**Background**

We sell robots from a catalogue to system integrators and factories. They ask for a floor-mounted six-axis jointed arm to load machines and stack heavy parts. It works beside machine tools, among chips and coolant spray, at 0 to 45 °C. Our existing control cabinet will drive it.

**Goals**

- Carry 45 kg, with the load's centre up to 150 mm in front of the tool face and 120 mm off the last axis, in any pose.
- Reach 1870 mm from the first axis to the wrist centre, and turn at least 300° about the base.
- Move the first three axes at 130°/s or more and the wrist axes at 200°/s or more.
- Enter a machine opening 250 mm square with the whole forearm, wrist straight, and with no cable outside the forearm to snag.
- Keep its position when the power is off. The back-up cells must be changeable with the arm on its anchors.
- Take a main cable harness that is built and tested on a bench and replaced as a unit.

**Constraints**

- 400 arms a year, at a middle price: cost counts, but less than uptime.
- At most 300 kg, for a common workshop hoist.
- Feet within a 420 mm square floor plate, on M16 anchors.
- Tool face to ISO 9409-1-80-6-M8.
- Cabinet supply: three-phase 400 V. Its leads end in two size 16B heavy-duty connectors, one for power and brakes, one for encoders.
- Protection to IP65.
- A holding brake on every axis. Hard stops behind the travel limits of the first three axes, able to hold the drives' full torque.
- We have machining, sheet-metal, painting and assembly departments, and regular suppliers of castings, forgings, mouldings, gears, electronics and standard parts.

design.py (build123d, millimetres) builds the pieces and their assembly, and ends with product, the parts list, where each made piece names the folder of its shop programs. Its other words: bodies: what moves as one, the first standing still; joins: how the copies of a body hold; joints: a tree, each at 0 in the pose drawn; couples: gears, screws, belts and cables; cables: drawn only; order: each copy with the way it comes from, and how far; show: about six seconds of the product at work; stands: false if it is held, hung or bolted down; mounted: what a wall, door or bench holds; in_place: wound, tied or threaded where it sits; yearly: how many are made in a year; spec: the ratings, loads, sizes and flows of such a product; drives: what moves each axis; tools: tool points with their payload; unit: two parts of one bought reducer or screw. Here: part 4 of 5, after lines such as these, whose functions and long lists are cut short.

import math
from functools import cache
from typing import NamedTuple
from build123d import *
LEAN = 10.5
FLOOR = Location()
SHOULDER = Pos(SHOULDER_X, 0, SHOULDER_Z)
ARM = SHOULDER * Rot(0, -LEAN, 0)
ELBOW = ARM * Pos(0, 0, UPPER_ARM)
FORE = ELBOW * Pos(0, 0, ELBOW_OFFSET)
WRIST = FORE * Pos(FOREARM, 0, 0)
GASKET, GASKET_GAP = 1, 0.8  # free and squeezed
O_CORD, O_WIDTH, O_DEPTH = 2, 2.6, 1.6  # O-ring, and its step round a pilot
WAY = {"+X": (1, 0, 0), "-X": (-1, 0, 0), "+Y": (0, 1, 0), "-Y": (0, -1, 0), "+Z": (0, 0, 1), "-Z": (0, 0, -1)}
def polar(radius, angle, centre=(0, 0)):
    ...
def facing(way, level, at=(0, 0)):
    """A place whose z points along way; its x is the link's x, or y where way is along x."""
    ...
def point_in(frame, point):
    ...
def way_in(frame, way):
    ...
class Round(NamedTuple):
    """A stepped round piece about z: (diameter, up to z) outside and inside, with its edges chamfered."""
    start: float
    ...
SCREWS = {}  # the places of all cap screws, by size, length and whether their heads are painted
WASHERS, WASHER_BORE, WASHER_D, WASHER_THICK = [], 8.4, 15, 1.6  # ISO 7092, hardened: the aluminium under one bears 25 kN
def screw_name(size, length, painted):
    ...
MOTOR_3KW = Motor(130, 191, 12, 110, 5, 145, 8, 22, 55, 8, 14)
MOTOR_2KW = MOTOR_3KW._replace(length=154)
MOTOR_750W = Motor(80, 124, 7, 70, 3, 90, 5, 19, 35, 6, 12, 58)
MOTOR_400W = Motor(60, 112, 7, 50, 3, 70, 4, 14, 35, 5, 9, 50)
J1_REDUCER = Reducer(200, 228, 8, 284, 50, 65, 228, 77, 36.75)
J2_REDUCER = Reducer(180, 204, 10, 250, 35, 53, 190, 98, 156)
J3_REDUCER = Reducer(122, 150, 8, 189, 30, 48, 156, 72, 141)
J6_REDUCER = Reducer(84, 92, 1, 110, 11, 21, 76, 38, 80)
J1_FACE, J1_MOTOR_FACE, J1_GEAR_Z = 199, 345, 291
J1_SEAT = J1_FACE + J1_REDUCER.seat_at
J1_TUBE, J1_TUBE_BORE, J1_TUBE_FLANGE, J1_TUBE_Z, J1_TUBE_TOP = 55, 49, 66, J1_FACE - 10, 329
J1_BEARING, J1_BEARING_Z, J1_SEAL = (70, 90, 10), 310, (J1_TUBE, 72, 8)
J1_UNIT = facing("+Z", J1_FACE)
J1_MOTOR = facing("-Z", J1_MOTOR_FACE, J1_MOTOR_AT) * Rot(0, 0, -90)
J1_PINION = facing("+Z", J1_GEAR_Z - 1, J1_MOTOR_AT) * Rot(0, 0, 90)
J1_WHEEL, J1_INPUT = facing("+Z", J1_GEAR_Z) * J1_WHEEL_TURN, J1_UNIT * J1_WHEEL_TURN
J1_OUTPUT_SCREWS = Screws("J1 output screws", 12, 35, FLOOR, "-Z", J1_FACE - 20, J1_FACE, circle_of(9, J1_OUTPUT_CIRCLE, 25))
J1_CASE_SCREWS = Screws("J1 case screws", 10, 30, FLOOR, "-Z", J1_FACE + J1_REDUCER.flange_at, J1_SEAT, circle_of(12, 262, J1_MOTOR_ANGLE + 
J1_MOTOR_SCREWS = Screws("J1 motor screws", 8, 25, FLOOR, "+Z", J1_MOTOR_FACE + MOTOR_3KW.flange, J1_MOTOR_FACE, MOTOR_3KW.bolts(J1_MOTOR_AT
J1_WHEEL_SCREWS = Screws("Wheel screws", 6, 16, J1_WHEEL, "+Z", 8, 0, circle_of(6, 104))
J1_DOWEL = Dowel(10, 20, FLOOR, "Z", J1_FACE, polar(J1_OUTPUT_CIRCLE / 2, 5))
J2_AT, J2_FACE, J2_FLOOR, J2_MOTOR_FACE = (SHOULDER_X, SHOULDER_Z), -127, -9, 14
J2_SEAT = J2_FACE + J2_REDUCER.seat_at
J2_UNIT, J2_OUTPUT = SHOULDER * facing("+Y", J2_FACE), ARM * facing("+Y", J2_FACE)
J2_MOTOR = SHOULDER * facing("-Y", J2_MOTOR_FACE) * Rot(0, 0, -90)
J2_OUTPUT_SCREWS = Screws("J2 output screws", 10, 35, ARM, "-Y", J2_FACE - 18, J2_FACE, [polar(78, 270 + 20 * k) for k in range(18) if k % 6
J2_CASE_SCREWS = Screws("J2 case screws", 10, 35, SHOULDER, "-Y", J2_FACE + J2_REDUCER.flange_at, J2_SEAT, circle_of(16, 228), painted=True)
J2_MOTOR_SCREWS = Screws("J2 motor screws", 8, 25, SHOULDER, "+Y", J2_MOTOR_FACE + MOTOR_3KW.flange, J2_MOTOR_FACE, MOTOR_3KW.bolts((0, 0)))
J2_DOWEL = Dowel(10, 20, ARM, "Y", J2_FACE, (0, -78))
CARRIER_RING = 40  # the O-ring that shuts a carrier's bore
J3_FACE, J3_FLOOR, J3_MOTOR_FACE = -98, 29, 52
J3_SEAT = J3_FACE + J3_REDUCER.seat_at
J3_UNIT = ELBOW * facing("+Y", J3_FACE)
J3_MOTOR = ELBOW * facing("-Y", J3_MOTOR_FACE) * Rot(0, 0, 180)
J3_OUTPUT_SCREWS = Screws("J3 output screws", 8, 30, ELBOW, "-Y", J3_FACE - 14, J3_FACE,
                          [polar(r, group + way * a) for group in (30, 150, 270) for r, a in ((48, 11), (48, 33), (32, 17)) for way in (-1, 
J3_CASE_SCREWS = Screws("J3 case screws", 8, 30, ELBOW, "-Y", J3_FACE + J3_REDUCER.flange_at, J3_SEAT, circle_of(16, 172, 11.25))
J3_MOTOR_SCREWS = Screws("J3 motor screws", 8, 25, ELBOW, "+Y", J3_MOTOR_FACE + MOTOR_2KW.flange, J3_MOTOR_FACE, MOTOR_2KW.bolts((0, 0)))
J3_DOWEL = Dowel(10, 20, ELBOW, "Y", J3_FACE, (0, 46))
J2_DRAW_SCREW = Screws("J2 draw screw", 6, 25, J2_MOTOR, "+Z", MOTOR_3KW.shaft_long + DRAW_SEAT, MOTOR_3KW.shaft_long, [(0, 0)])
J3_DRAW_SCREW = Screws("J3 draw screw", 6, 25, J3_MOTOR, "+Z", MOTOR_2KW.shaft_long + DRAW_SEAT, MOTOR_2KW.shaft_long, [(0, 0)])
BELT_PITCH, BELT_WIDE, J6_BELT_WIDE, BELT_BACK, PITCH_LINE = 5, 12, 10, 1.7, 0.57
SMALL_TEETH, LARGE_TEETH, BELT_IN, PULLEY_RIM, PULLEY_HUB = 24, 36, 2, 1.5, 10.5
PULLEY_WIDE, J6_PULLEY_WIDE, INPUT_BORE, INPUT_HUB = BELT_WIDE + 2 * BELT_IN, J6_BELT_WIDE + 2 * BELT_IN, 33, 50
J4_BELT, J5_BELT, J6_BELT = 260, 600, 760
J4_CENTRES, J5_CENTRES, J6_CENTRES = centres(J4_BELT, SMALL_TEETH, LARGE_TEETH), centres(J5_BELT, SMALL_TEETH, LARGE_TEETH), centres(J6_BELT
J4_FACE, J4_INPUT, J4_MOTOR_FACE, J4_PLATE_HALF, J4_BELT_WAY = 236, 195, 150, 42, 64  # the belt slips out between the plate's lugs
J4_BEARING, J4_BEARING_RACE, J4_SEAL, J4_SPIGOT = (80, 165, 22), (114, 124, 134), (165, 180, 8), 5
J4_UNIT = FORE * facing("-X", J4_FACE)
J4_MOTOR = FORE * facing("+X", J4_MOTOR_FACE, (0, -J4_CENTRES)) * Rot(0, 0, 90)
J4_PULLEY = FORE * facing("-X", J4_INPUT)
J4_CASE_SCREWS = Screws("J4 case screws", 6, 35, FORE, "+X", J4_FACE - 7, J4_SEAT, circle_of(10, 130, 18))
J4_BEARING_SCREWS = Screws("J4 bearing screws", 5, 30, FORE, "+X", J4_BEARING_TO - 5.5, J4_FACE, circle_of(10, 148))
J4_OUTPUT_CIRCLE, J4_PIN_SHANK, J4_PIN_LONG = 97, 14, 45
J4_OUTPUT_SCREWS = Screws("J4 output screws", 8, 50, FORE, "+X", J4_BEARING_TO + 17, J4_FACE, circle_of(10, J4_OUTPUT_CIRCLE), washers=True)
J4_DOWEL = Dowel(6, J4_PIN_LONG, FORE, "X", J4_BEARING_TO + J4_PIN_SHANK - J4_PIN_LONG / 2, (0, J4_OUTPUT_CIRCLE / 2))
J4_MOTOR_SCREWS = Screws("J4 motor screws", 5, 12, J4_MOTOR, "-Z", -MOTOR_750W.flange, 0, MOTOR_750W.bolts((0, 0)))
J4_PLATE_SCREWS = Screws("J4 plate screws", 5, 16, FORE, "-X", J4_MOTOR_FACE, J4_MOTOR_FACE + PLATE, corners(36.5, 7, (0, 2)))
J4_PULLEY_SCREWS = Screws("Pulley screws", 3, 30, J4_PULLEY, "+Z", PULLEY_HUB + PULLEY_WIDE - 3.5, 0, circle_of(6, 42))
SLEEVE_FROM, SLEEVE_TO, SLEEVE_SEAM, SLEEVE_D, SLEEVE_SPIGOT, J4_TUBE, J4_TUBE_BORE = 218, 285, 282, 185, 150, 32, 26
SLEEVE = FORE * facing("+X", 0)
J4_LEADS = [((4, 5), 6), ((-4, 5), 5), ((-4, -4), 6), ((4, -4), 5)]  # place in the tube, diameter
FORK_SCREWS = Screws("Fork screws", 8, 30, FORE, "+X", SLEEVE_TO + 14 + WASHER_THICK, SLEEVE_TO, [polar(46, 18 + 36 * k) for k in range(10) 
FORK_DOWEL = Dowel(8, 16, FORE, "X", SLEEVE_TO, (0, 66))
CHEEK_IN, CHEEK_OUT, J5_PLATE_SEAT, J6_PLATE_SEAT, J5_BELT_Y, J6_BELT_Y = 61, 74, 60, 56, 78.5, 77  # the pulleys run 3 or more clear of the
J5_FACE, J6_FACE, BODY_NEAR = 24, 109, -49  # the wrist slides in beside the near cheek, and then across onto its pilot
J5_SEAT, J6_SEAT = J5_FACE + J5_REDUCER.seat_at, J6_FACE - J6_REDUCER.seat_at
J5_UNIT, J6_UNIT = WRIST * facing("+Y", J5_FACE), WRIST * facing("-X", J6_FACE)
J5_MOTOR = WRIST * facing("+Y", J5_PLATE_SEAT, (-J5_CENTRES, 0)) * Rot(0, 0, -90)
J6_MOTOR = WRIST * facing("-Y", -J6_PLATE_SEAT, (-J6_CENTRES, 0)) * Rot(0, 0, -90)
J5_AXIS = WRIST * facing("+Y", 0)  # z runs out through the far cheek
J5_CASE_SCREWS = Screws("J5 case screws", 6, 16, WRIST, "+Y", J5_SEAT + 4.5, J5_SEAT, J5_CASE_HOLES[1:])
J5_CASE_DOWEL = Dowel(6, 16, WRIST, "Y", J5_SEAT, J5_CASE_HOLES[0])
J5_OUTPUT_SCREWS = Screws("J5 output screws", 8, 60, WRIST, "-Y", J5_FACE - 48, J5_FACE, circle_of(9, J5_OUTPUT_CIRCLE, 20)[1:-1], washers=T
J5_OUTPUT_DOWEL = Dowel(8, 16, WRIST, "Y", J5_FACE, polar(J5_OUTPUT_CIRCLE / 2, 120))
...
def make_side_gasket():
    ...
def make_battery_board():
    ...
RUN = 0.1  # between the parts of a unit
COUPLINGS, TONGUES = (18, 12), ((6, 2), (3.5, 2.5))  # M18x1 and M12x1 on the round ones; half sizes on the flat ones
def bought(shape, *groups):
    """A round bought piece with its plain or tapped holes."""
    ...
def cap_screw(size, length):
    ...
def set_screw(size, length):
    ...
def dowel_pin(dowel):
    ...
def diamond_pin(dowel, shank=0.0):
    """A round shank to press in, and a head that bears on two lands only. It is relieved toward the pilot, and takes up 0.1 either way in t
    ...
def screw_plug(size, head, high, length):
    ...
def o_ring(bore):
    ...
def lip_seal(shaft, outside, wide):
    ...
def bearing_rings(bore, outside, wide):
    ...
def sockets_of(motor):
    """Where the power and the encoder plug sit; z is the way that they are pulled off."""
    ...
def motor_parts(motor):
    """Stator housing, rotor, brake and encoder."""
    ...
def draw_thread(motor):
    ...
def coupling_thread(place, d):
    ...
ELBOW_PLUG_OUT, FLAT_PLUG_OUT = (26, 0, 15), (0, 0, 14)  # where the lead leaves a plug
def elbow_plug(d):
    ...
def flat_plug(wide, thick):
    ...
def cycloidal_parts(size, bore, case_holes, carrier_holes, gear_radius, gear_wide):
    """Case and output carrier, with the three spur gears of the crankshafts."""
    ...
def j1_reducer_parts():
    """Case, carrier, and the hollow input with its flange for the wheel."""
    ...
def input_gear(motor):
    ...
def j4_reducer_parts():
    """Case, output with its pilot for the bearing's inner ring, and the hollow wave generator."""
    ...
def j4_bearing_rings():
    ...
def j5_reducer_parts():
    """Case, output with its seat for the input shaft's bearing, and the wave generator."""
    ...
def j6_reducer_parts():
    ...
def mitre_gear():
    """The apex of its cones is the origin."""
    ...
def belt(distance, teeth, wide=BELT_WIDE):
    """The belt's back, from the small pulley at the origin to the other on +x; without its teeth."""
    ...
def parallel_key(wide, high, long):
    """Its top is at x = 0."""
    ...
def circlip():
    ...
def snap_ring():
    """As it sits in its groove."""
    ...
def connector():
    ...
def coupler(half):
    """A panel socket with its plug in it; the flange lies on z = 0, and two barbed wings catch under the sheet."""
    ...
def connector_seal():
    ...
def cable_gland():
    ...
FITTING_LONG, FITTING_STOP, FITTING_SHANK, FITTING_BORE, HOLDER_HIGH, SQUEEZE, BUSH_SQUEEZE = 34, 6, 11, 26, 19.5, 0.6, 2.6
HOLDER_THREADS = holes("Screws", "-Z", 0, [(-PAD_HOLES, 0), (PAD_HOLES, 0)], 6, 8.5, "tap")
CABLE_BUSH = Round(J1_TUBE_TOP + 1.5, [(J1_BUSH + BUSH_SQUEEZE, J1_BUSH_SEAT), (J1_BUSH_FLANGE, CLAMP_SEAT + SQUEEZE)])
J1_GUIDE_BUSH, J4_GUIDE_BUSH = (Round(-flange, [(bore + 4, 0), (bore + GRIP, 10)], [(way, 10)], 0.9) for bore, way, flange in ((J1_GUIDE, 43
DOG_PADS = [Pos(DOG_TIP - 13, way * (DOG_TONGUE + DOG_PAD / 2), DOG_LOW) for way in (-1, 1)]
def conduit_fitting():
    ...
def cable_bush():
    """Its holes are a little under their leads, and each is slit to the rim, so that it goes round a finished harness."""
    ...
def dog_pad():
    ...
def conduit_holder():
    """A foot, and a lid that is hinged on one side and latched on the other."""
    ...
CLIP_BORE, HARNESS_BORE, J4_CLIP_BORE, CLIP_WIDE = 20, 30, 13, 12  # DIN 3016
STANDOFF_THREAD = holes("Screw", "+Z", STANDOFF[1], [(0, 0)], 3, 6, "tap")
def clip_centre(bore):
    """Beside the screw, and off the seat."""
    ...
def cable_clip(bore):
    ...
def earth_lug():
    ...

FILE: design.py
THREADS = {
    "J1 reducer carrier": [J1_OUTPUT_SCREWS.tapped(J1_UNIT)], "J1 reducer input": [J1_WHEEL_SCREWS.tapped(J1_INPUT, 8)],
    "J2 reducer carrier": [J2_OUTPUT_SCREWS.tapped(J2_OUTPUT)], "J3 reducer carrier": [J3_OUTPUT_SCREWS.tapped(J3_UNIT)],
    "J4 reducer output": [J4_OUTPUT_SCREWS.tapped(J4_UNIT)], "J4 wave generator": [J4_PULLEY_SCREWS.tapped(J4_UNIT)],
    "J5 reducer case": [J5_CASE_SCREWS.tapped(J5_UNIT), J5_CAP_SCREWS.tapped(J5_UNIT)], "J5 reducer output": [J5_OUTPUT_SCREWS.tapped(J5_UNIT)], "J5 wave generator": [J5_SHAFT_SCREWS.tapped(J5_UNIT)],
    "J6 reducer output": [FLANGE_SCREWS.tapped(J6_UNIT)], "J6 wave generator": [GEAR_SCREWS[1].tapped(J6_INPUT)], "3 kW rotor": [draw_thread(MOTOR_3KW)], "2 kW rotor": [draw_thread(MOTOR_2KW)],
    **{f"{name} {part}": [coupling_thread(place, d)] for name, motor in (("3 kW", MOTOR_3KW), ("2 kW", MOTOR_2KW)) for part, place, d in zip(("stator", "encoder"), sockets_of(motor), COUPLINGS)},
    "Conduit holder": [HOLDER_THREADS], "Standoff": [STANDOFF_THREAD]}

# ---------------------------------------------------------------- where the small pieces sit
def copies(name, *numbers):
    return [f"{name}-{n}" for n in numbers]


def over_pilot(place):
    """An O-ring in its step; place is the seat, with z into the housing."""
    return place * Pos(0, 0, O_DEPTH / 2)


MOTORS = {1: ("3 kW", 1, MOTOR_3KW, J1_MOTOR), 2: ("3 kW", 2, MOTOR_3KW, J2_MOTOR), 3: ("2 kW", 1, MOTOR_2KW, J3_MOTOR),
          4: ("750 W", 1, MOTOR_750W, J4_MOTOR), 5: ("750 W", 2, MOTOR_750W, J5_MOTOR), 6: ("400 W", 1, MOTOR_400W, J6_MOTOR)}
PLUGS = {axis: [place * socket * Rot(0, 0, 90 * (axis == 3)) for socket in sockets_of(motor)] for axis, (_, _, motor, place) in MOTORS.items()}
# The two pulleys of a belt have their flanges on opposite sides, and guide it between them.
J4_SMALL = J4_MOTOR * Pos(0, 0, J4_INPUT - PULLEY_HUB - PULLEY_WIDE - J4_MOTOR_FACE)
J5_SMALL, J6_SMALL = (place * Pos(0, 0, end) * Rot(180, 0, 0) for place, end in ((J5_MOTOR, J5_BELT_Y + PULLEY_WIDE - J5_PLATE_SEAT), (J6_MOTOR, J6_BELT_Y + J6_PULLEY_WIDE - J6_PLATE_SEAT)))
CROSS_PULLEY = CROSS * Pos(0, 0, J6_BELT_Y)
SHAFT_BEARINGS = [axis * Pos(0, 0, z) for axis, levels in ((CROSS, SHAFT_BEARINGS_AT), (J5_AXIS, J5_BEARINGS_AT)) for z in levels]
J4_BAND, J5_BAND, J6_BAND = J4_SMALL * Pos(0, 0, BELT_IN), J5_SMALL * Pos(0, 0, BELT_IN) * Rot(0, 0, -90), J6_SMALL * Pos(0, 0, BELT_IN) * Rot(0, 0, -90)

ACCESS_PLUGS = [ELBOW * facing(*BELT_GAUGE), *(FORE * facing("+X", CROTCH - 5 * (abs(z) > 30), (y, z)) for y, z in FORK_SCREWS.points)]
J4_BUSHES = [SLEEVE * facing("-Z", J4_CABLE_TUBE.outside[-1][1]), SLEEVE * facing("+Z", J4_CABLE_TUBE.start)]
COUPLER_PLACES = [BRACKET * Pos(0, y, COUPLER_AT) * Rot(0, -90, 0) for y, _ in COUPLERS]  # z runs up the slope, toward the wrist
GREASE_PLUGS = [frame * facing(*at) for frame, at in ((FLOOR, J2_FILL), (FLOOR, J2_VENT), (ELBOW, J3_DRAIN), *((WRIST, at) for at in WRIST_PLUGS))]
FITTING, *GLANDS = (ENTRY * Pos(*at, ENTRY_THICK) for at in on_entry([FITTING_AT, *GLANDS_AT]))
HOLDERS = [ARM * facing("-Y", fixing.joint, (0, fixing.points[0][1])) for fixing in HOLDER_SCREWS]
CLIP, HARNESS_CLIP, J4_CLIP, EARTH_LUG = (screw.frame * facing(screw.way, screw.joint, screw.points[0]) for screw in (CLIP_SCREW, HARNESS_SCREW, J4_CLIP_SCREW, EARTH_SCREW))
UNDER_COVER = Pos(0, 0, -(GASKET + GASKET_GAP) / 2)


def washer(bore, outside, thick):
    return bought(Round(0, [(outside, thick)], [(bore, thick)], 0))


def radial(place, radius, z):
    return place * facing("+X", radius, (0, z))


def screws(size, length, painted=False):
    screw = cap_screw(size, length)
    return [place * screw for place in SCREWS[size, length, painted]]


if __name__ == "__main__":
    motors = {name: motor_parts(motor) for name, motor in (("3 kW", MOTOR_3KW), ("2 kW", MOTOR_2KW), ("750 W", MOTOR_750W), ("400 W", MOTOR_400W))}

    def motor_copies(name, part):
        return [place * motors[name][part] for kind, _, _, place in MOTORS.values() if kind == name]

    j1_case, j1_carrier, j1_input = j1_reducer_parts()
    j2_case, j2_carrier = cycloidal_parts(J2_REDUCER, [(36 + RUN, J2_REDUCER.length)], [J2_CASE_SCREWS.clear(J2_UNIT)], [*THREADS["J2 reducer carrier"], J2_DOWEL.hole(J2_OUTPUT, "-")], 50, 10)
    j3_case, j3_carrier = cycloidal_parts(J3_REDUCER, [(36 + RUN, J3_REDUCER.length)], [J3_CASE_SCREWS.clear(J3_UNIT)], [*THREADS["J3 reducer carrier"], J3_DOWEL.hole(J3_UNIT, "-")], 44, 10)
    j4_case, j4_output, j4_generator = j4_reducer_parts()
    j5_case, j5_output, j5_generator = j5_reducer_parts()
    j6_case, j6_output, j6_generator = j6_reducer_parts()
    j1_rings, cheek_rings, shaft_rings = (bearing_rings(*size) for size in (J1_BEARING, CHEEK_BEARING, SHAFT_BEARING))
    j4_rings, j4_bush, access_plug, pad = j4_bearing_rings(), turned(J4_GUIDE_BUSH), set_screw(ACCESS, ACCESS_LONG), dog_pad()
    gear_key, shim, end_washer = parallel_key(*GEAR_KEY), washer(MITRE_BORE, 16, SHIM), washer(4.3, 12, END_WASHER)
    power_coupler, encoder_coupler = (coupler(half) for _, half in COUPLERS[:2])
    cover, side_gasket, mark, mitre = make_side_cover(), make_side_gasket(), make_zero_mark(), mitre_gear()
    motor_pulley, j6_pulley, hard_washer = make_motor_pulley(), make_j6_pulley(), washer(WASHER_BORE, WASHER_D, WASHER_THICK)
    round_plugs, flat_plugs = [elbow_plug(d) for d in COUPLINGS], [flat_plug(*tongue) for tongue in TONGUES]
    grease_plug, housing, gland, holder = screw_plug(PLUG, 14, 3, PLUG_LONG), connector(), cable_gland(), conduit_holder()
    carrier_pin, set_4, set_6, motor_ring = diamond_pin(J2_DOWEL), set_screw(4, 4), set_screw(4, 6), o_ring(MOTOR_3KW.pilot)
    stud, buffer, carrier_ring = make_stop_stud(), bought(BUFFER), o_ring(CARRIER_RING)
    standoff, housing_seal, taper_plug = bought(Round(0, [(STANDOFF[0] + GRIP, STANDOFF[1])], edge=0), STANDOFF_THREAD), connector_seal(), set_screw(PLUG, PLUG_LONG)

    assembly = Compound(children=[
        make_base(),  # Base-1
        make_turret(),  # Turret-1
        ARM * make_upper_arm(),  # Upper arm-1
        ELBOW * make_elbow_housing(),  # Elbow housing-1
        SLEEVE * make_forearm_sleeve(),  # Forearm sleeve-1
        FORE * make_forearm_fork(),  # Forearm fork-1
        *[place * cover for place in (NEAR_COVER, FAR_COVER)],  # Side cover
        *[place * UNDER_COVER * side_gasket for place in (NEAR_COVER, FAR_COVER)],  # Side gasket
        WRIST * make_wrist_body(),  # Wrist body-1
        NOSE * make_end_ring(),  # End ring-1
        NOSE * make_tool_flange(),  # Tool flange-1
        make_stop_dog(),  # Stop dog-1
        *[place * pad for place in DOG_PADS],  # Stop pad
        Pos(STOP_PIN_X, 0, SKIRT_LOW - STOP_PIN.outside[0][1]) * make_stop_pin(),  # Stop pin-1
        BASE_MARK * mark,  # Base zero mark-1
        TURRET_MARK * mark,  # Turret zero mark-1
        BOTTOM * make_bottom_cover(),  # Bottom cover-1
        BOTTOM * UNDER_COVER * make_bottom_gasket(),  # Bottom gasket-1
        cable_bush(),  # Cable bush-1
        make_front_conduit_clamp(),  # Front conduit clamp-1
        make_rear_conduit_clamp(),  # Rear conduit clamp-1
        Pos(0, 0, BASE_CEILING) * turned(J1_GUIDE_BUSH),  # Guide bush-1
        EARTH_LUG * earth_lug(),  # Earth lug-1
        EARTH_LUG * bought(Round(LUG_THICK, [(10, EARTH_SCREW.grip)], [(5.3, EARTH_SCREW.grip)], 0)),  # Toothed washer-1
        CLIP * cable_clip(CLIP_BORE),  # Cable clip-1
        HARNESS_CLIP * cable_clip(HARNESS_BORE),  # Harness clip-1
        PANEL * make_connector_plate(),  # Connector plate-1
        PANEL * UNDER_COVER * make_connector_gasket(),  # Connector gasket-1
        PANEL * Pos(*CONNECTORS[0], CONNECTOR_SEAT) * housing,  # Power connector-1
        PANEL * Pos(*CONNECTORS[1], CONNECTOR_SEAT) * housing,  # Signal connector-1
        *[PANEL * Pos(*at, CONNECTOR_SEAT) * UNDER_COVER * housing_seal for at in CONNECTORS],  # Connector seal
        BOARD * make_battery_board(),  # Battery board-1
        *[frame * facing("-Z", top, at) * standoff for frame, top, points in ((PANEL, PANEL_THICK, STANDOFFS), (BACK_COVER_PLACE, BACK_COVER_THICK, COUPLER_STANDOFFS)) for at in points],  # Standoff
        DRAIN_PLACE * screw_plug(DRAIN, 25, 4, DRAIN_LONG),  # Drain plug-1
        *[place * grease_plug for place in GREASE_PLUGS],  # Grease plug
        *[frame * facing(*at) * taper_plug for frame, plugs in ((FLOOR, J1_PLUGS), (ELBOW, J3_PLUGS)) for at in plugs],  # Taper plug
        *[place * access_plug for place in ACCESS_PLUGS],  # Access plug
        Pos(0, 0, J1_TUBE_Z) * make_j1_cable_tube(),  # J1 cable tube-1
        J1_UNIT * j1_case,  # J1 reducer case-1
        J1_UNIT * j1_carrier,  # J1 reducer carrier-1
        J1_INPUT * j1_input,  # J1 reducer input-1
        J1_WHEEL * make_j1_wheel(),  # J1 wheel-1
        J1_PINION * make_j1_pinion(),  # J1 pinion-1
        Pos(0, 0, J1_BEARING_Z) * j1_rings[0],  # J1 bearing inner ring-1
        Pos(0, 0, J1_BEARING_Z) * j1_rings[1],  # J1 bearing outer ring-1
        facing("-Z", J1_BEARING_Z + J1_BEARING[2] + 2 + J1_SEAL[2]) * lip_seal(*J1_SEAL),  # J1 lip seal-1
        over_pilot(facing("+Z", J1_SEAT)) * o_ring(J1_REDUCER.pilot),  # J1 O-ring-1
        over_pilot(facing("-Z", J1_FACE)) * o_ring(J1_TUBE_FLANGE),  # Tube O-ring-1
        over_pilot(facing("-Z", J1_FACE)) * o_ring(J1_FACE_RING),  # Base O-ring-1
        over_pilot(facing("-Z", J1_FACE, J1_GREASE)) * o_ring(GREASE_WAY),  # Drain O-ring-1
        J2_UNIT * j2_case,  # J2 reducer case-1
        J2_OUTPUT * j2_carrier,  # J2 reducer carrier-1
        J2_MOTOR * input_gear(MOTOR_3KW),  # J2 input gear-1
        over_pilot(SHOULDER * facing("+Y", J2_SEAT)) * o_ring(J2_REDUCER.pilot),  # J2 O-ring-1
        J3_UNIT * j3_case,  # J3 reducer case-1
        J3_UNIT * j3_carrier,  # J3 reducer carrier-1
        J3_MOTOR * input_gear(MOTOR_2KW),  # J3 input gear-1
        over_pilot(ELBOW * facing("+Y", J3_SEAT)) * o_ring(J3_REDUCER.pilot),  # J3 O-ring-1
        ELBOW * facing("-Y", 0) * make_j3_ring(),  # J3 ring-1
        *[over_pilot(place) * motor_ring for place in (J1_MOTOR, J2_MOTOR, J3_MOTOR)],  # Motor O-ring
        *[over_pilot(frame * facing("-Y", face)) * carrier_ring for frame, face in ((ARM, J2_FACE), (ELBOW, J3_FACE))],  # Carrier O-ring
        *[place * stud for place in STUDS],  # Stop stud
        *[place * buffer for place in STUDS],  # Stop buffer
        *[place * holder for place in HOLDERS],  # Conduit holder
        ENTRY * make_entry_plate(),  # Entry plate-1
        ENTRY * UNDER_COVER * make_entry_gasket(),  # Entry gasket-1
        FITTING * conduit_fitting(),  # Conduit fitting-1
        BRACKET * make_coupler_bracket(),  # Coupler bracket-1
        J4_CLIP * cable_clip(J4_CLIP_BORE),  # J4 clip-1
        J4_CLIP * facing("-Z", -BRACKET_THICK) * bought(Round(-0.9, [(CLINCH_HOLE, 0), (8.7, 2)], [(J4_CLIP_SCREW.size, 2)], 0)),  # Clinch nut-1
        *[place * power_coupler for place in COUPLER_PLACES[0::2]],  # Power coupler
        *[place * encoder_coupler for place in COUPLER_PLACES[1::2]],  # Encoder coupler
        *[place * gland for place in GLANDS],  # Cable gland
        BACK_COVER_PLACE * make_back_cover(),  # Back cover-1
        BACK_COVER_PLACE * UNDER_COVER * make_back_gasket(),  # Back gasket-1
        J4_UNIT * j4_case,  # J4 reducer case-1
        J4_UNIT * j4_output,  # J4 reducer output-1
        J4_UNIT * j4_generator,  # J4 wave generator-1
        SLEEVE * make_j4_hub(),  # J4 hub-1
        SLEEVE * j4_rings[0],  # J4 bearing inner ring-1
        SLEEVE * j4_rings[1],  # J4 bearing outer ring-1
        SLEEVE * Pos(0, 0, J4_SEAL_AT) * lip_seal(*J4_SEAL),  # J4 lip seal-1
        SLEEVE * make_j4_cable_tube(),  # J4 cable tube-1
        *[place * j4_bush for place in J4_BUSHES],  # J4 cable bush
        J5_UNIT * j5_case,  # J5 reducer case-1
        J5_UNIT * j5_output,  # J5 reducer output-1
        J5_UNIT * j5_generator,  # J5 wave generator-1
        J5_AXIS * make_j5_input_shaft(),  # J5 input shaft-1
        J5_AXIS * make_j5_input_cap(),  # J5 input cap-1
        J5_AXIS * facing("-Z", J5_SEAL_AT) * lip_seal(*J5_SEAL),  # J5 lip seal-1
        J5_AXIS * Pos(0, 0, J5_BEARING_TO) * circlip(),  # Circlip-1
        J5_AXIS * Pos(J5_KEY_TOP, 0, J5_KEY_AT) * parallel_key(*J5_KEY),  # J5 key-1
        J5_AXIS * make_j5_pulley(),  # J5 pulley-1
        J5_AXIS * Pos(0, 0, J5_WASHER_AT) * washer(4.3, *J5_WASHER),  # Pulley washer-1
        J6_UNIT * j6_case,  # J6 reducer case-1
        J6_UNIT * j6_output,  # J6 reducer output-1
        J6_INPUT * j6_generator,  # J6 wave generator-1
        over_pilot(WRIST * facing("-X", J6_SEAT)) * o_ring(J6_REDUCER.pilot),  # J6 O-ring-1
        NOSE * facing("-Z", J6_FACE - 1 + FLANGE_SEAL[2]) * lip_seal(*FLANGE_SEAL),  # Flange lip seal-1
        J4_MOTOR * make_j4_motor_plate(),  # J4 motor plate-1
        J5_MOTOR * make_j5_motor_plate(),  # J5 motor plate-1
        J6_MOTOR * make_j6_motor_plate(),  # J6 motor plate-1
        *[place * motor_pulley for place in (J4_SMALL, J5_SMALL)],  # Motor pulley
        *[place * j6_pulley for place in (J6_SMALL, CROSS_PULLEY)],  # J6 pulley
        J4_PULLEY * make_reducer_pulley(),  # Reducer pulley-1

        J4_BAND * belt(J4_CENTRES, LARGE_TEETH),  # J4 belt-1
        J5_BAND * belt(J5_CENTRES, LARGE_TEETH),  # J5 belt-1
        J6_BAND * belt(J6_CENTRES, SMALL_TEETH, J6_BELT_WIDE),  # J6 belt-1
        CROSS * make_trunnion(),  # Trunnion-1
        CROSS * make_cross_shaft(),  # Cross shaft-1
        CROSS_PULLEY * Pos(MOTOR_400W.key_top, 0, J6_PULLEY_WIDE / 2) * parallel_key(*SHAFT_KEY),  # Key-1
        *[place * mitre for place in MITRES],  # Mitre gear
        *[place * Pos(GEAR_KEY_TOP, 0, GEAR_KEY_AT) * gear_key for place in MITRES],  # Gear key
        *[place * Pos(0, 0, MITRE_BACK) * shim for place in MITRES],  # Shim
        *[place * Pos(0, 0, MITRE_TOE - END_WASHER) * end_washer for place in MITRES],  # End washer
        CROSS * facing("-Z", SHAFT_SEAL_AT) * lip_seal(*SHAFT_SEAL),  # Shaft lip seal-1
        *[place * shaft_rings[0] for place in SHAFT_BEARINGS],  # Shaft bearing inner ring
        *[place * shaft_rings[1] for place in SHAFT_BEARINGS],  # Shaft bearing outer ring
        CROSS * Pos(0, 0, CHEEK_BEARING_AT) * cheek_rings[0],  # Cheek bearing inner ring-1
        CROSS * Pos(0, 0, CHEEK_BEARING_AT) * cheek_rings[1],  # Cheek bearing outer ring-1
        CROSS * Pos(0, 0, TRUNNION_GROOVE.start) * snap_ring(),  # Snap ring-1
        *motor_copies("3 kW", 0),  # 3 kW stator
        *motor_copies("3 kW", 1),  # 3 kW rotor
        *motor_copies("3 kW", 2),  # 3 kW brake
        *motor_copies("3 kW", 3),  # 3 kW encoder
        *motor_copies("2 kW", 0),  # 2 kW stator
        *motor_copies("2 kW", 1),  # 2 kW rotor
        *motor_copies("2 kW", 2),  # 2 kW brake
        *motor_copies("2 kW", 3),  # 2 kW encoder
        *motor_copies("750 W", 0),  # 750 W stator
        *motor_copies("750 W", 1),  # 750 W rotor
        *motor_copies("750 W", 2),  # 750 W brake
        *motor_copies("750 W", 3),  # 750 W encoder
        *motor_copies("400 W", 0),  # 400 W stator
        *motor_copies("400 W", 1),  # 400 W rotor
        *motor_copies("400 W", 2),  # 400 W brake
        *motor_copies("400 W", 3),  # 400 W encoder
        *[PLUGS[axis][0] * round_plugs[0] for axis in (1, 2, 3)],  # Round plug
        *[PLUGS[axis][1] * round_plugs[1] for axis in (1, 2, 3)],  # Round encoder plug
        *[PLUGS[axis][0] * flat_plugs[0] for axis in (4, 5, 6)],  # Flat plug
        *[PLUGS[axis][1] * flat_plugs[1] for axis in (4, 5, 6)],  # Flat encoder plug
        FORK_DOWEL.place() * dowel_pin(FORK_DOWEL),  # Dowel 8x16-1
        *[dowel.aimed("+") * carrier_pin for dowel in (J2_DOWEL, J3_DOWEL, J1_DOWEL)],  # Diamond pin 10x20
        J4_DOWEL.aimed("-") * diamond_pin(J4_DOWEL, J4_PIN_SHANK),  # Diamond pin 6x45-1
        *[dowel.aimed("-") * diamond_pin(dowel) for dowel in (J5_CASE_DOWEL, FLANGE_DOWEL)],  # Diamond pin 6x16
        J5_OUTPUT_DOWEL.aimed("+") * diamond_pin(J5_OUTPUT_DOWEL),  # Diamond pin 8x16-1
        *[place * hard_washer for place in WASHERS],  # Washer M8
        ELBOW * facing("-X", -J3_REDUCER.nose / 2 - 6, (-RING_SET, 0)) * set_screw(3, 6),  # Set screw M3x6-1
        radial(J1_PINION, MOTOR_3KW.key_top + 8, PINION_SET) * set_screw(6, 8),  # Set screw M6x8-1
        *[radial(place, MOTOR_750W.key_top + 4, PULLEY_SET) * set_4 for place in (J4_SMALL, J5_SMALL)],  # Set screw M4x4
        *[radial(place, MOTOR_400W.key_top + 6, PULLEY_SET) * set_6 for place in (J6_SMALL, CROSS_PULLEY)],  # Set screw M4x6
        *screws(3, 6),  # Screw M3x6
        *screws(3, 10),  # Screw M3x10
        *screws(3, 30),  # Screw M3x30
        *screws(4, 10),  # Screw M4x10
        *screws(4, 12),  # Screw M4x12
        *screws(4, 16),  # Screw M4x16
        *screws(4, 30),  # Screw M4x30
        *screws(5, 8),  # Screw M5x8
        *screws(5, 12),  # Screw M5x12
        *screws(5, 16),  # Screw M5x16
        *screws(5, 30),  # Screw M5x30
        *screws(6, 16),  # Screw M6x16
        *screws(6, 25),  # Screw M6x25
        *screws(6, 30),  # Screw M6x30
        *screws(6, 35),  # Screw M6x35
        *screws(8, 25),  # Screw M8x25
        *screws(8, 30),  # Screw M8x30
        *screws(8, 50),  # Screw M8x50
        *screws(8, 60),  # Screw M8x60
        *screws(10, 30),  # Screw M10x30
        *screws(12, 35),  # Screw M12x35
        *screws(4, 12, True),  # Painted screw M4x12
        *screws(8, 30, True),  # Painted screw M8x30
        *screws(10, 35, True),  # Painted screw M10x35
    ])

# ---------------------------------------------------------------- the product
WHITE, GREY, MOTOR_GREY = "#eeeef2 paint", "#5b6674 paint", "#3c414b paint"


def made(material, finish, *names):
    return {name: {"folder": name.lower().replace(" ", "_"), "material": material, "finish": finish} for name in names}


def unit(title, finish, material="steel", **more):
    """The parts of one bought unit, each with its grams."""
    return lambda grams: {name: {"bought": title, "finish": finish, "material": material, "grams": g, **more,
                                 **({"threads": [t for group in THREADS[name] for t in group.threads()]} if name in THREADS else {})} for name, g in grams.items()}


def servo(name, rating, grams):
    title = f"AC servo motor {name}, {rating}, 400 V, with 24 V brake, PTC thermal protector and multi-turn encoder"
    return unit(title, MOTOR_GREY)({f"{name} {part}": g for part, g in zip(("stator", "rotor", "brake", "encoder"), grams)})


def male(d, pitch, length):
    return [{"male": True, "d": d, "pitch": pitch, "from": [0, 0, 0], "to": [0, 0, -length]}]


def motor_of(axis):
    name, number = MOTORS[axis][:2]
    return [f"{name} {part}-{number}" for part in ("stator", "rotor", "brake", "encoder")]


def plugs_of(axis):
    form, number = ("Round", axis) if axis < 4 else ("Flat", axis - 3)
    return [f"{form} plug-{number}", f"{form} encoder plug-{number}"]


def motor_case(axis):
    stator, _, brake, encoder = motor_of(axis)
    return [stator, brake, encoder, *plugs_of(axis)]


def names(*sets):
    return [name for each in sets for name in each.names + each.washers]


def hinge(name, on, moves, frame, way, travel=None):
    return {"name": name, "type": "hinge", "on": on, "moves": moves, "at": list(point_in(frame, (0, 0, 0))), "axis": list(way_in(frame, WAY[way])), **({"range": travel} if travel else {})}


def put(what, frame, way, travel):
    return {"put": [what] if isinstance(what, str) else what, "from": list(way_in(frame, WAY[way])), "travel": travel}


def carry(what, frame, *moves):
    return {"put": [what] if isinstance(what, str) else what, "path": [list(way_in(frame, move)) for move in moves]}


def first(*what):
    return {"put": list(what)}


def group(name, *steps):
    return {"group": name, "steps": list(steps)}


def drive_in(screws):
    return put(screws.names, screws.frame, screws.way, screws.length + 2)


def on_washers(screws, travel):
    return [put(each, screws.frame, screws.way, travel) for each in (screws.washers, screws.names)]


def shaft_bearing(number):
    return [f"Shaft bearing {ring} ring-{number}" for ring in ("inner", "outer")]


def plug_in(axis):
    return [put(name, place, "+Z", 10) for name, place in zip(plugs_of(axis), PLUGS[axis])]


def belt_motor(axis, screws, pulley, place, set_screw_name):
    """A wrist motor with its pulley, slotted plate and plugs, built on the bench."""
    frame = MOTORS[axis][3]
    return group(f"J{axis} motor", first(*motor_of(axis)), put(f"J{axis} motor plate-1", frame, "+Z", 40), drive_in(screws), put(pulley, frame, "+Z", 25), put(set_screw_name, place, "+X", 14), *plug_in(axis))


def fit_mitre(number):
    """Shim, key and gear go on the shaft's end, and the end screw draws them up."""
    place = MITRES[number - 1]
    return [put(f"Shim-{number}", place, "-Z", 22), put(f"Gear key-{number}", place, "+X", 15), put(f"Mitre gear-{number}", place, "-Z", 25), put(f"End washer-{number}", place, "-Z", 10), drive_in(GEAR_SCREWS[number - 1])]


def mitre_of(number):
    return [*(f"{name}-{number}" for name in ("Mitre gear", "Gear key", "Shim", "End washer")), *GEAR_SCREWS[number - 1].names]


def geared_motor(axis, draw_screw):
    """A main motor with the reducer's input gear on its shaft."""
    return group(f"J{axis} motor", first(*motor_of(axis)), put(f"J{axis} input gear-1", draw_screw.frame, "+Z", 50), put(draw_screw.names, draw_screw.frame, "+Z", 60))


def at(body, frame, point, heading):
    return [body, list(point_in(frame, point)), list(way_in(frame, Vector(heading).normalized()))]


def run(*stops):
    """Points (body, frame, point) of a lead, each heading from the one before to the one after."""
    places = [point_in(frame, point) for _, frame, point in stops]
    return [at(body, FLOOR, p, (p - before).normalized() + (after - p).normalized()) for (body, _, _), before, p, after in zip(stops[1:], places, places[1:], places[2:])]


def into_plug(body, axis, which):
    return at(body, PLUGS[axis][which], ELBOW_PLUG_OUT, (-1, 0, 0)) if axis < 4 else at(body, PLUGS[axis][which], FLAT_PLUG_OUT, (0, 0, -1))


def cable(d, finish, *through):
    return {"d": d, "finish": finish, "through": list(through)}


def from_connector(which, down, across=0):
    return at("base", PANEL, (CONNECTORS[which][0] + across, down, PANEL_THICK - 14), (0, 0, -1))


def in_clip(body, place, bore, beside, out):
    y, z = clip_centre(bore)
    return [at(body, place, (x, y + beside, z + out), (1, 0, 0)) for x in (-CLIP_WIDE / 2, CLIP_WIDE / 2)]


def service_loop(rear, front, y, z):
    """A lead's U between its connector and the clip, which lets the plate be drawn out to change the cells."""
    radius = (front - rear) / 2
    return [at("base", FLOOR, point, heading) for point, heading in (((rear, y, z), (0, -1, 0)), ((rear + radius, y - radius, z), (1, 0, 0)), ((front, y, z), (0, 1, 0)))]


def round_base(held, radius, z, x, y, bow=40):
    """A lead's slack in the base: from its place in the clip a loose turn at height z, then up through the guide bush at x, y."""
    turn = [(*polar(radius, angle), z) for angle in (130, 80, 30, -20, -70)]
    rise = [(x - bow / 2, y - 0.8 * radius, z + 6), (x - bow, y - 42, z + 26), (x - bow / 2, y - 6, (z + BASE_CEILING) / 2 + 8), (x, y, BASE_CEILING - 4)]
    return [*in_clip("base", HARNESS_CLIP, HARNESS_BORE, *held), *run(*(("base", FLOOR, p) for p in turn + rise)), at("base", FLOOR, rise[-1], (0, 0, 1))]


def up_j1(lead):
    return [at("turret", FLOOR, (*J1_LEADS[lead][0], z), (0, 0, 1)) for z in (J1_TUBE_TOP, CABLE_BOSS_TOP + 2)]


def into_conduit(x, y):
    """Into the conduit's mouth, below the clamp."""
    return at("turret", FLOOR, (J1_LEADS[0][0][0] + x, J1_LEADS[0][0][1] + y, CONDUIT_FROM), (0, 0, 1))


def through_clip(down, out):
    return in_clip("turret", CLIP, CLIP_BORE, down, out)


def from_fitting(x, z):
    """Out of the conduit's end, and through the fitting into the elbow."""
    return [at("elbow", ELBOW, (FITTING_AT[0] + x, y, FITTING_AT[1] + z), (0, -1, 0)) for y in (ENTRY_FACE + GASKET_GAP + ENTRY_THICK + FITTING_STOP, ELBOW_ROOM + 4)]


def to_coupler(lead):
    """From the conduit, in a loop that lets the back cover be lifted, into the coupler's socket."""
    y = point_in(ELBOW.inverse() * COUPLER_PLACES[lead], (0, 0, 0)).Y
    side_y, deep = (y + 42 if y < 0 else y - 42), -20 - 6 * (lead % 2)
    loop = [(100, side_y, deep - 6), (72, side_y, deep), (52, (side_y + y) / 2, deep), (72, y, deep), (110, y, deep)]
    return [*run(*(("elbow", ELBOW * BACK, p) for p in loop)), at("elbow", COUPLER_PLACES[lead], (0, 0, -COUPLER_LONG), (0, 0, 1))]


def through_j4(lead):
    """From the coupler's plug into the clip, free through the tube, and in one open turn to its ties in the fork."""
    y, z = J4_LEADS[lead][0]
    start, tie = math.degrees(math.atan2(z, y)), (math.copysign(9, y), math.copysign(TIE_HOLES[1][1] - 4, z))
    coil = [(x, *polar(radius, start + angle)) for x, radius, angle in ((SLEEVE_TO, 6, 0), (314, 13, 15), (330, 38, 75), (338, 48, 150), (346, 48, 225), (358, 38, 300), (390, 26, 350), (430, 30, 370))]
    plug = point_in(ELBOW.inverse() * COUPLER_PLACES[lead], (0, 0, COUPLER_LONG))
    return [at("elbow", COUPLER_PLACES[lead], (0, 0, COUPLER_LONG), (0, 0, 1)), at("elbow", ELBOW, (plug.X + 24, 0.7 * plug.Y, plug.Z + 8 + z / 2), (1, -plug.Y / 60, -0.1)),
            *in_clip("elbow", J4_CLIP, J4_CLIP_BORE, math.copysign(2.75, y), math.copysign(2.75, z)), at("elbow", FORE, (J4_MOTOR_FACE - 4, y, z), (1, 0, 0)),
            at("forearm", FORE, (SLEEVE_TO + 7, y, z), (1, 0, 0)), *run(*(("forearm", FORE, p) for p in coil)), *(at("forearm", FORE, (x, *tie), (1, 0, 0)) for x, _ in TIE_HOLES[:3:2])]


POWER, SIGNAL, CONDUIT_FROM = "#1c1c1e rubber", "#3a3d44 rubber", CABLE_BUSH.start
# Between the turret's clamp and the lower holder the conduit bows out to the near side, and stays slack over J2's whole travel
CONDUIT_WAY = [("turret", FLOOR, p) for p in ((*J1_LEADS[0][0], CABLE_BOSS_TOP), (-6, -22, 390), (-15, -57, 423), (-15, -110, 439), (19, -181, 438))] + [
    ("upper arm", ARM, p) for p in ((-95, -258, -48), (-52, -286, -32), (-11, -285, 2), (11, -263, 45), (0, -181, 128), (0, -169.5, 177))]
CONDUIT_ARCH = [("upper arm", ELBOW, p) for p in ((0, -151.5, -182), (1, -156, -135), (12, -171, -85), (40, -182, -34), (76, -180, 4))] + [
    ("elbow", ELBOW, p) for p in ((114, -152, 35), (146, -100, 50), (160, -25, 32), (151, 55, 26), (126, 118, 27), (94, 164, 64), (56, 177, 112), (18, 148, 140), (6, 99, 144))]
CONDUIT_CLAMP = ["Front conduit clamp-1", "Rear conduit clamp-1"]
FORK_PLUGS, COUPLER_NAMES = copies("Access plug", *range(2, 10)), [*copies("Power coupler", 1, 2), *copies("Encoder coupler", 1, 2)]

product = {
    "name": "1870 six-axis general-purpose robot arm",
    "yearly": 400,
    "pieces": {
        # The foundry delivers the iron stress-relieved and the A356 aged to T6; neither is a step here
        **made("cast iron", GREY, "Base"),
        **made("ductile iron", WHITE, "Turret", "Upper arm"),
        **made("aluminium A356", WHITE, "Elbow housing", "Forearm fork", "Side cover", "Wrist body"),
        **made("aluminium 6061-T6", WHITE, "Forearm sleeve", "Back cover", "J3 ring", "Entry plate", "Front conduit clamp", "Rear conduit clamp"),
        **made("aluminium 6061-T6", "aluminium", "Trunnion", "J4 hub", "J4 cable tube", "End ring", "J5 input cap"),
        **made("aluminium 7075-T6", "aluminium", "Motor pulley", "J6 pulley", "Reducer pulley", "J5 pulley"),
        **made("steel C45", "steel", "Cross shaft", "J5 input shaft", "J1 cable tube"),
        **made("steel C45", "nickel", "Tool flange"),
        **made("structural steel S355", GREY, "Stop dog"),
        **made("steel C45", WHITE, "Stop stud"),
        **made("alloy steel 42CrMo4", WHITE, "Stop pin"),
        **made("alloy steel 42CrMo4", "steel", "J1 wheel", "J1 pinion"),
        **made("mild steel S235", "zinc steel", "J4 motor plate", "J5 motor plate", "J6 motor plate", "Coupler bracket"),
        **made("mild steel S235", GREY, "Connector plate", "Bottom cover"),
        **made("rubber NBR", "#b8b8bc rubber", "Side gasket", "Back gasket", "Entry gasket", "Connector gasket", "Bottom gasket"),
        **made("FR4", "green plastic", "Battery board"),
        "Base zero mark": {"folder": "zero_mark", "material": "aluminium 6061-T6", "finish": GREY},
        "Turret zero mark": {"folder": "zero_mark", "material": "aluminium 6061-T6", "finish": WHITE},
        **unit("hollow cycloidal reducer, 284 across, ratio 36.75, 1470 N m, main bearing for 5500 N m of tilt", "steel")({"J1 reducer case": 12000, "J1 reducer carrier": 15300, "J1 reducer input": 1300}),
        **unit("cycloidal reducer, Fine Cyclo T555 class, ratio 156, 1860 N m", WHITE)({"J2 reducer case": 10500, "J2 reducer carrier": 13000, "J2 input gear": 500}),
        **unit("cycloidal reducer, RV-100N class, ratio 141, 1000 N m", WHITE)({"J3 reducer case": 6000, "J3 reducer carrier": 7400, "J3 input gear": 500}),
        **unit("hollow strain wave reducer, size 32, ratio 80, with sealed input and without output bearing", "steel")({"J4 reducer case": 950, "J4 reducer output": 750, "J4 wave generator": 300}),
        **unit("sealed crossed-roller bearing RU124, 80 x 165 x 22, inner ring drilled to order for ten M8 and a dowel, C 33 kN, C0 51 kN", "steel")({"J4 bearing inner ring": 1100, "J4 bearing outer ring": 1450}),
        **unit("flat strain wave reducer, size 40, ratio 100, 185 N m, 398 peak, 700 momentary, with crossed-roller bearing", WHITE)({"J5 reducer case": 2050, "J5 reducer output": 1300, "J5 wave generator": 110}),
        **unit("strain wave reducer with keyed input shaft, size 25, ratio 80, with crossed-roller bearing", "blackened steel")({"J6 reducer case": 1050, "J6 reducer output": 550, "J6 wave generator": 300}),
        **servo("3 kW", "130 frame, 14.3 N m at 2000 rpm, 4000 rpm at most", (6300, 2600, 2000, 600)),
        **servo("2 kW", "130 frame, 7.7 N m at 2500 rpm, 4500 rpm at most", (4500, 1900, 1600, 500)),
        **servo("750 W", "80 frame, 2.39 N m at 3000 rpm, 6000 rpm at most", (1500, 650, 600, 150)),
        **servo("400 W", "60 frame, 1.27 N m at 3000 rpm, 6000 rpm at most", (800, 330, 350, 120)),
        **unit("ball bearing 6814, 70 x 90 x 10", "steel")({"J1 bearing inner ring": 55, "J1 bearing outer ring": 80}),
        **unit("sealed ball bearing 6815, 75 x 95 x 10", "steel")({"Cheek bearing inner ring": 60, "Cheek bearing outer ring": 85}),
        **unit("sealed ball bearing 6002-2RS, 15 x 32 x 9", "steel")({"Shaft bearing inner ring": 10, "Shaft bearing outer ring": 20}),

        **unit("hardened and ground spiral mitre gear, module 1.5, 20 teeth, bore 10 with keyway, one left and one right hand", "steel")({"Mitre gear": 55}),
        **unit("shim ring DIN 988 10 x 16 x 0.5", "steel")({"Shim": 0.5}),
        **unit("washer DIN 9021 4.3", "steel")({"End washer": 0.8}),
        **unit("wide washer 4.3 x 15 x 1.2", "steel")({"Pulley washer": 1.5}),
        **unit("hardened washer ISO 7092 8, 300 HV", "steel")({"Washer M8": 1.5}),
        **unit("circlip DIN 472 32 x 1.2", "blackened steel", "spring steel", flexible=True)({"Circlip": 2.2}),
        **unit("snap ring for shafts SW 75 x 1.5", "blackened steel", "spring steel", flexible=True)({"Snap ring": 7.7}),
        **{name: {"bought": f"timing belt {length}-5M-{wide}", "material": "rubber CR", "finish": "black rubber", "grams": round(length * wide / 264)}
           for name, length, wide in (("J4 belt", J4_BELT, BELT_WIDE), ("J5 belt", J5_BELT, BELT_WIDE), ("J6 belt", J6_BELT, J6_BELT_WIDE))},
        **{name: {"bought": "rotary lip seal {} x {} x {}".format(*size), "material": "rubber NBR", "finish": "black rubber", "grams": grams}
           for name, size, grams in (("J1 lip seal", J1_SEAL, 18), ("J4 lip seal", J4_SEAL, 45), ("J5 lip seal", J5_SEAL, 5), ("Shaft lip seal", SHAFT_SEAL, 5), ("Flange lip seal", FLANGE_SEAL, 25))},
        **{name: {"bought": f"ORING {bore}x{O_CORD}"} for name, bore in (("J1 O-ring", J1_REDUCER.pilot), ("J2 O-ring", J2_REDUCER.pilot), ("J3 O-ring", J3_REDUCER.pilot), ("J6 O-ring", J6_REDUCER.pilot),
                                                                         ("Motor O-ring", MOTOR_3KW.pilot), ("Carrier O-ring", CARRIER_RING), ("Base O-ring", J1_FACE_RING), ("Tube O-ring", J1_TUBE_FLANGE), ("Drain O-ring", GREASE_WAY))},
        **unit("heavy-duty connector 16B, bulkhead housing with two levers, snap-in motor and brake modules 34 x 15, 500 V 40 A", "grey paint", "aluminium")({"Power connector": 380}),
        **unit("heavy-duty connector 16B, bulkhead housing with two levers and snap-in shielded encoder modules 34 x 15", "grey paint", "aluminium")({"Signal connector": 340}),
        **unit("flange gasket for a 16B bulkhead housing", "black rubber", "rubber NBR")({"Connector seal": 3}),
        **unit("keyed right-angle round servo power plug with coupling screw M18x1, 500 V 30 A", "black plastic", "PA6", threads=male(COUPLINGS[0], 1, 8))({"Round plug": 60}),
        **unit("keyed right-angle round encoder plug M12x1, 8 poles, shielded", "black plastic", "PA6", threads=male(COUPLINGS[1], 1, 8))({"Round encoder plug": 25}),
        **unit("keyed flat servo power plug, 500 V 8 A", "black plastic", "PA6")({"Flat plug": 6}),
        **unit("keyed flat encoder plug, 7 poles, shielded", "black plastic", "PA6")({"Flat encoder plug": 4}),
        **unit("urethane sleeve 28 x 42 x 20, 95 Shore A", "#eeeef2 plastic", "TPU")({"Stop buffer": 19}),
        **unit("urethane pad 24 x 25 x 7, 95 Shore A", "#3c414b plastic", "TPU")({"Stop pad": 5}),
        **unit("rubber-lined cable clip DIN 3016, 20 x 12", "zinc steel")({"Cable clip": 12}),
        **unit("rubber-lined cable clip DIN 3016, 30 x 12", "zinc steel")({"Harness clip": 16}),
        **unit("rubber-lined cable clip DIN 3016, 13 x 12", "zinc steel")({"J4 clip": 9}),
        **unit("right-angle ring terminal M5 for the 2.5 mm2 protective earth", "tin", "copper")({"Earth lug": 2}),
        **unit("toothed lock washer DIN 6798 A 5.3", "zinc steel")({"Toothed washer": 0.3}),
        **unit("blind self-clinching standoff M3x12", "zinc steel")({"Standoff": 1}),
        **unit("conduit clamp for 29 mm conduit, with hinged and latched lid and two M6 brass inserts", "black plastic", "PA6")({"Conduit holder": 20}),
        **unit("sealed conduit fitting M32x1.5 for 29 mm conduit", "black plastic", "PA6", threads=male(FITTING_THREAD, 1.5, FITTING_SHANK))({"Conduit fitting": 30}),
        **unit("snap-in panel socket and latched plug, Mini-Universal MATE-N-LOK class, 6 poles, 600 V 9 A", "#e8e4d8 plastic", "PA6")({"Power coupler": 5}),
        **unit("snap-in panel socket and latched plug, Mini-Universal MATE-N-LOK class, 9 poles", "#e8e4d8 plastic", "PA6")({"Encoder coupler": 7}),
        **unit("slit flanged sealing grommet 58 x 6 for five leads", "black rubber", "rubber NBR")({"Cable bush": 16}),
        **unit("flanged cable guide bush 50 x 43", "black plastic", "PA6")({"Guide bush": 9}),
        **unit("flanged cable guide bush 26 x 21", "black plastic", "PA6")({"J4 cable bush": 3}),
        **unit("screw plug DIN 908 M10x1 with captive sealing ring", WHITE, threads=male(PLUG, PLUG_PITCH, PLUG_LONG))({"Grease plug": 7}),
        **unit("taper plug DIN 906 M10x1", WHITE, threads=male(PLUG, PLUG_PITCH, PLUG_LONG))({"Taper plug": 4}),
        **unit("taper plug DIN 906 M18x1.5", WHITE, threads=male(ACCESS, ACCESS_PITCH, ACCESS_LONG))({"Access plug": 14}),
        **unit("screw plug DIN 908 M20x1.5 with captive sealing ring", GREY, threads=male(DRAIN, DRAIN_PITCH, DRAIN_LONG))({"Drain plug": 42}),
        **unit("parallel key DIN 6885 A 5x5x12", "steel")({"Key": 2}),
        **unit("parallel key DIN 6885 A 3x3x10", "steel")({"Gear key": 0.7}),
        **unit("parallel key DIN 6885 A 4x4x12", "steel")({"J5 key": 1.4}),
        "Cable gland": {"bought": "GLAND M16"}, "Clinch nut": {"bought": "CLINCH M5"},
        "Dowel 8x16": {"bought": "ISO2338 8x16"},
        **{f"Diamond pin {size}": {"bought": f"hardened and ground diamond locating pin {size}, shank r6, head e8", "material": "steel", "finish": "steel", "grams": grams}
           for size, grams in (("10x20", 10), ("8x16", 5), ("6x16", 3), ("6x45", 7))},
        **{f"Set screw {size}": {"bought": f"ISO4026 {size}"} for size in ("M3x6", "M6x8", "M4x4", "M4x6")},
        # Cap screws are class 12.9. They and the set screws go in with a sealing thread locker, which isn't listed
        **{screw_name(size, length, painted): {"bought": f"ISO4762 M{size}x{length}", **({"finish": WHITE} if painted else {})} for size, length, painted in SCREWS}},
    "bodies": {
        "base": ["Base-1"],
        "turret": ["Turret-1", "Stop pin-1", "Turret zero mark-1", "J1 reducer case-1", "J1 bearing outer ring-1", "J1 lip seal-1", "J1 O-ring-1", "J2 reducer case-1", "J2 O-ring-1", "Cable clip-1", "Cable bush-1",
                   *CONDUIT_CLAMP, *names(CLAMP_SCREWS, CLOSING_SCREWS),
                   *copies("Motor O-ring", 1, 2), *copies("Grease plug", 1, 2), *copies("Taper plug", 1, 2), *motor_case(1), *motor_case(2), *names(J1_CASE_SCREWS, J1_MOTOR_SCREWS, J2_CASE_SCREWS, J2_MOTOR_SCREWS, TURRET_MARK_SCREWS, CLIP_SCREW)],
        "J1 input": ["J1 reducer input-1", "J1 wheel-1", "J1 bearing inner ring-1", *J1_WHEEL_SCREWS.names],
        "J1 rotor": [motor_of(1)[1], "J1 pinion-1", "Set screw M6x8-1"],
        "J2 rotor": [motor_of(2)[1], "J2 input gear-1", *J2_DRAW_SCREW.names],
        "upper arm": ["Upper arm-1", "J2 reducer carrier-1", "J3 reducer carrier-1", *copies("Diamond pin 10x20", 1, 2), *copies("Stop stud", 1, 2, 3), *copies("Stop buffer", 1, 2, 3), *copies("Conduit holder", 1, 2),
                      *copies("Carrier O-ring", 1, 2), *names(J2_OUTPUT_SCREWS, J3_OUTPUT_SCREWS, *HOLDER_SCREWS)],
        "elbow": ["Elbow housing-1", "J3 reducer case-1", "J3 O-ring-1", "J3 ring-1", "Set screw M3x6-1", "Motor O-ring-3", "J4 reducer case-1", "J4 motor plate-1", "J4 belt-1", "Back cover-1", "Back gasket-1", "Conduit fitting-1",
                  "J4 hub-1", "J4 bearing outer ring-1", "Access plug-1", "Coupler bracket-1", *COUPLER_NAMES, *copies("Standoff", 5, 6, 7, 8), *names(J4_BEARING_SCREWS, BRACKET_SCREWS),
                  "Entry plate-1", "Entry gasket-1", "J4 clip-1", "Clinch nut-1", *names(ENTRY_SCREWS, J4_CLIP_SCREW),
                  *copies("Cable gland", 1, 2), "Grease plug-3", *copies("Taper plug", 3, 4, 5, 6), *motor_case(3), *motor_case(4), *names(J3_CASE_SCREWS, J3_MOTOR_SCREWS, J4_CASE_SCREWS, J4_MOTOR_SCREWS, J4_PLATE_SCREWS, BACK_SCREWS)],
        "J3 rotor": [motor_of(3)[1], "J3 input gear-1", *J3_DRAW_SCREW.names],
        "J4 input": ["J4 wave generator-1", "Reducer pulley-1", *J4_PULLEY_SCREWS.names],
        "J4 rotor": [motor_of(4)[1], "Motor pulley-1", "Set screw M4x4-1"],
        "forearm": ["Forearm fork-1", "Forearm sleeve-1", "J4 reducer output-1", "J4 bearing inner ring-1", "J4 lip seal-1", "J4 cable tube-1", *copies("J4 cable bush", 1, 2), "Dowel 8x16-1", "J5 reducer case-1", "Cheek bearing outer ring-1", *FORK_PLUGS,
                    "Diamond pin 6x45-1", "Diamond pin 6x16-1", "J5 input cap-1", "J5 lip seal-1", "Circlip-1", "Shaft bearing outer ring-4", *J5_CAP_SCREWS.names,
                    "J5 motor plate-1", "J6 motor plate-1", "J5 belt-1", "J6 belt-1", *copies("Side cover", 1, 2), *copies("Side gasket", 1, 2), *motor_case(5), *motor_case(6),
                    *names(J4_OUTPUT_SCREWS, FORK_SCREWS, J5_CASE_SCREWS, J5_MOTOR_SCREWS, J6_MOTOR_SCREWS, J5_PLATE_SCREWS, J6_PLATE_SCREWS, NEAR_COVER_SCREWS, FAR_COVER_SCREWS)],
        "J5 input": ["J5 wave generator-1", "J5 input shaft-1", "J5 pulley-1", "J5 key-1", "Pulley washer-1", *copies("Shaft bearing inner ring", 3, 4), *names(J5_SHAFT_SCREWS, J5_PULLEY_SCREW)],
        "J5 rotor": [motor_of(5)[1], "Motor pulley-2", "Set screw M4x4-2"],
        "J6 rotor": [motor_of(6)[1], "J6 pulley-1", "Set screw M4x6-1"],
        "wrist": ["Wrist body-1", "J5 reducer output-1", "J6 reducer case-1", "Trunnion-1", "Cheek bearing inner ring-1", "Snap ring-1", "End ring-1", "Flange lip seal-1", "Shaft lip seal-1", "J6 O-ring-1",
                  *copies("Shaft bearing outer ring", 1, 2, 3), "Diamond pin 8x16-1", *copies("Grease plug", 4, 5), *names(J5_OUTPUT_SCREWS, J6_CASE_SCREWS, TRUNNION_SCREWS)],
        "cross shaft": ["Cross shaft-1", *mitre_of(1), "J6 pulley-2", "Set screw M4x6-2", "Key-1", *copies("Shaft bearing inner ring", 1, 2)],
        "J6 input": ["J6 wave generator-1", *mitre_of(2)],
        "flange": ["Tool flange-1", "J6 reducer output-1", "Diamond pin 6x16-2", *FLANGE_SCREWS.names]},
    # The diamond pins are pressed into the castings, the sleeve and the tool flange on the bench, each turned so that its lands lie along its bolt circle; the reducers slide onto their heads.
    # The bolted faces of sleeve, fork, trunnion, J4 hub and bearing, J5 input cap and of the J4 and J5 reducers get a flange sealant, which isn't listed
    "joins": [[a, b, "glue"] for a, b in (("Stop pin-1", "Turret-1"), *((pad, "Stop dog-1") for pad in copies("Stop pad", 1, 2)),
                                          *(pair for n in (1, 2, 3) for pair in ((f"Stop stud-{n}", "Upper arm-1"), (f"Stop buffer-{n}", f"Stop stud-{n}"))))] + [
        [name, "Coupler bracket-1", "snap"] for name in COUPLER_NAMES] + [["Circlip-1", "J5 input cap-1", "snap"], ["Snap ring-1", "Trunnion-1", "snap"]] + [[a, b, "press"] for a, b in (
        ("J1 cable tube-1", "Base-1"), ("J1 lip seal-1", "Turret-1"), ("J1 bearing inner ring-1", "J1 wheel-1"), ("Cable bush-1", "Turret-1"), ("Guide bush-1", "Base-1"),
        *((bush, "J4 cable tube-1") for bush in copies("J4 cable bush", 1, 2)),
        ("Diamond pin 10x20-3", "Base-1"), ("Dowel 8x16-1", "Forearm sleeve-1"), ("Diamond pin 6x16-2", "Tool flange-1"),
        ("J4 lip seal-1", "Forearm sleeve-1"), ("J4 cable tube-1", "Forearm sleeve-1"), ("End ring-1", "J6 reducer case-1"), ("Flange lip seal-1", "End ring-1"),
        ("Cheek bearing inner ring-1", "Trunnion-1"), ("Shaft lip seal-1", "Trunnion-1"), ("J5 lip seal-1", "J5 input cap-1"), ("Clinch nut-1", "Coupler bracket-1"),
        *((pin, "Upper arm-1") for pin in copies("Diamond pin 10x20", 1, 2)), ("Diamond pin 6x45-1", "Forearm sleeve-1"), ("Diamond pin 6x16-1", "Forearm fork-1"), ("Diamond pin 8x16-1", "Wrist body-1"),
        ("Shaft bearing inner ring-3", "J5 input shaft-1"), *((ring, "Cross shaft-1") for ring in copies("Shaft bearing inner ring", 1, 2)),
        *((standoff, "Connector plate-1") for standoff in copies("Standoff", 1, 2, 3, 4)), *((standoff, "Back cover-1") for standoff in copies("Standoff", 5, 6, 7, 8)),
        *((plug, motor_of(axis)[3 * k]) for axis in (4, 5, 6) for k, plug in enumerate(plugs_of(axis))))],
    "joints": [
        hinge("J1", "base", "turret", J1_UNIT, "+Z", [-170, 170]),
        hinge("J2", "turret", "upper arm", J2_UNIT, "+Z", [LEAN - 95, LEAN + 155]),
        hinge("J3", "upper arm", "elbow", J3_UNIT, "+Z", [-200, 82]),
        hinge("J4", "elbow", "forearm", J4_UNIT, "-Z", [-180, 180]),
        hinge("J5", "forearm", "wrist", WRIST, "+Y", [-130, 130]),
        hinge("J6", "wrist", "flange", J6_UNIT, "-Z", [-350, 350]),
        hinge("J1 input", "turret", "J1 input", J1_WHEEL, "+Z"), hinge("J1 rotor", "turret", "J1 rotor", J1_MOTOR, "-Z"),
        hinge("J2 rotor", "turret", "J2 rotor", J2_MOTOR, "-Z"), hinge("J3 rotor", "elbow", "J3 rotor", J3_MOTOR, "-Z"),
        hinge("J4 input", "elbow", "J4 input", J4_PULLEY, "-Z"), hinge("J4 rotor", "elbow", "J4 rotor", J4_MOTOR, "+Z"),
        hinge("J5 input", "forearm", "J5 input", J5_AXIS * Pos(0, 0, J5_BEARINGS_AT[1]), "+Z"), hinge("J5 rotor", "forearm", "J5 rotor", J5_MOTOR, "+Z"),
        hinge("J6 input", "wrist", "J6 input", J6_UNIT, "-Z"), hinge("cross shaft", "wrist", "cross shaft", CROSS_PULLEY, "+Z"), hinge("J6 rotor", "forearm", "J6 rotor", J6_MOTOR, "+Z")],
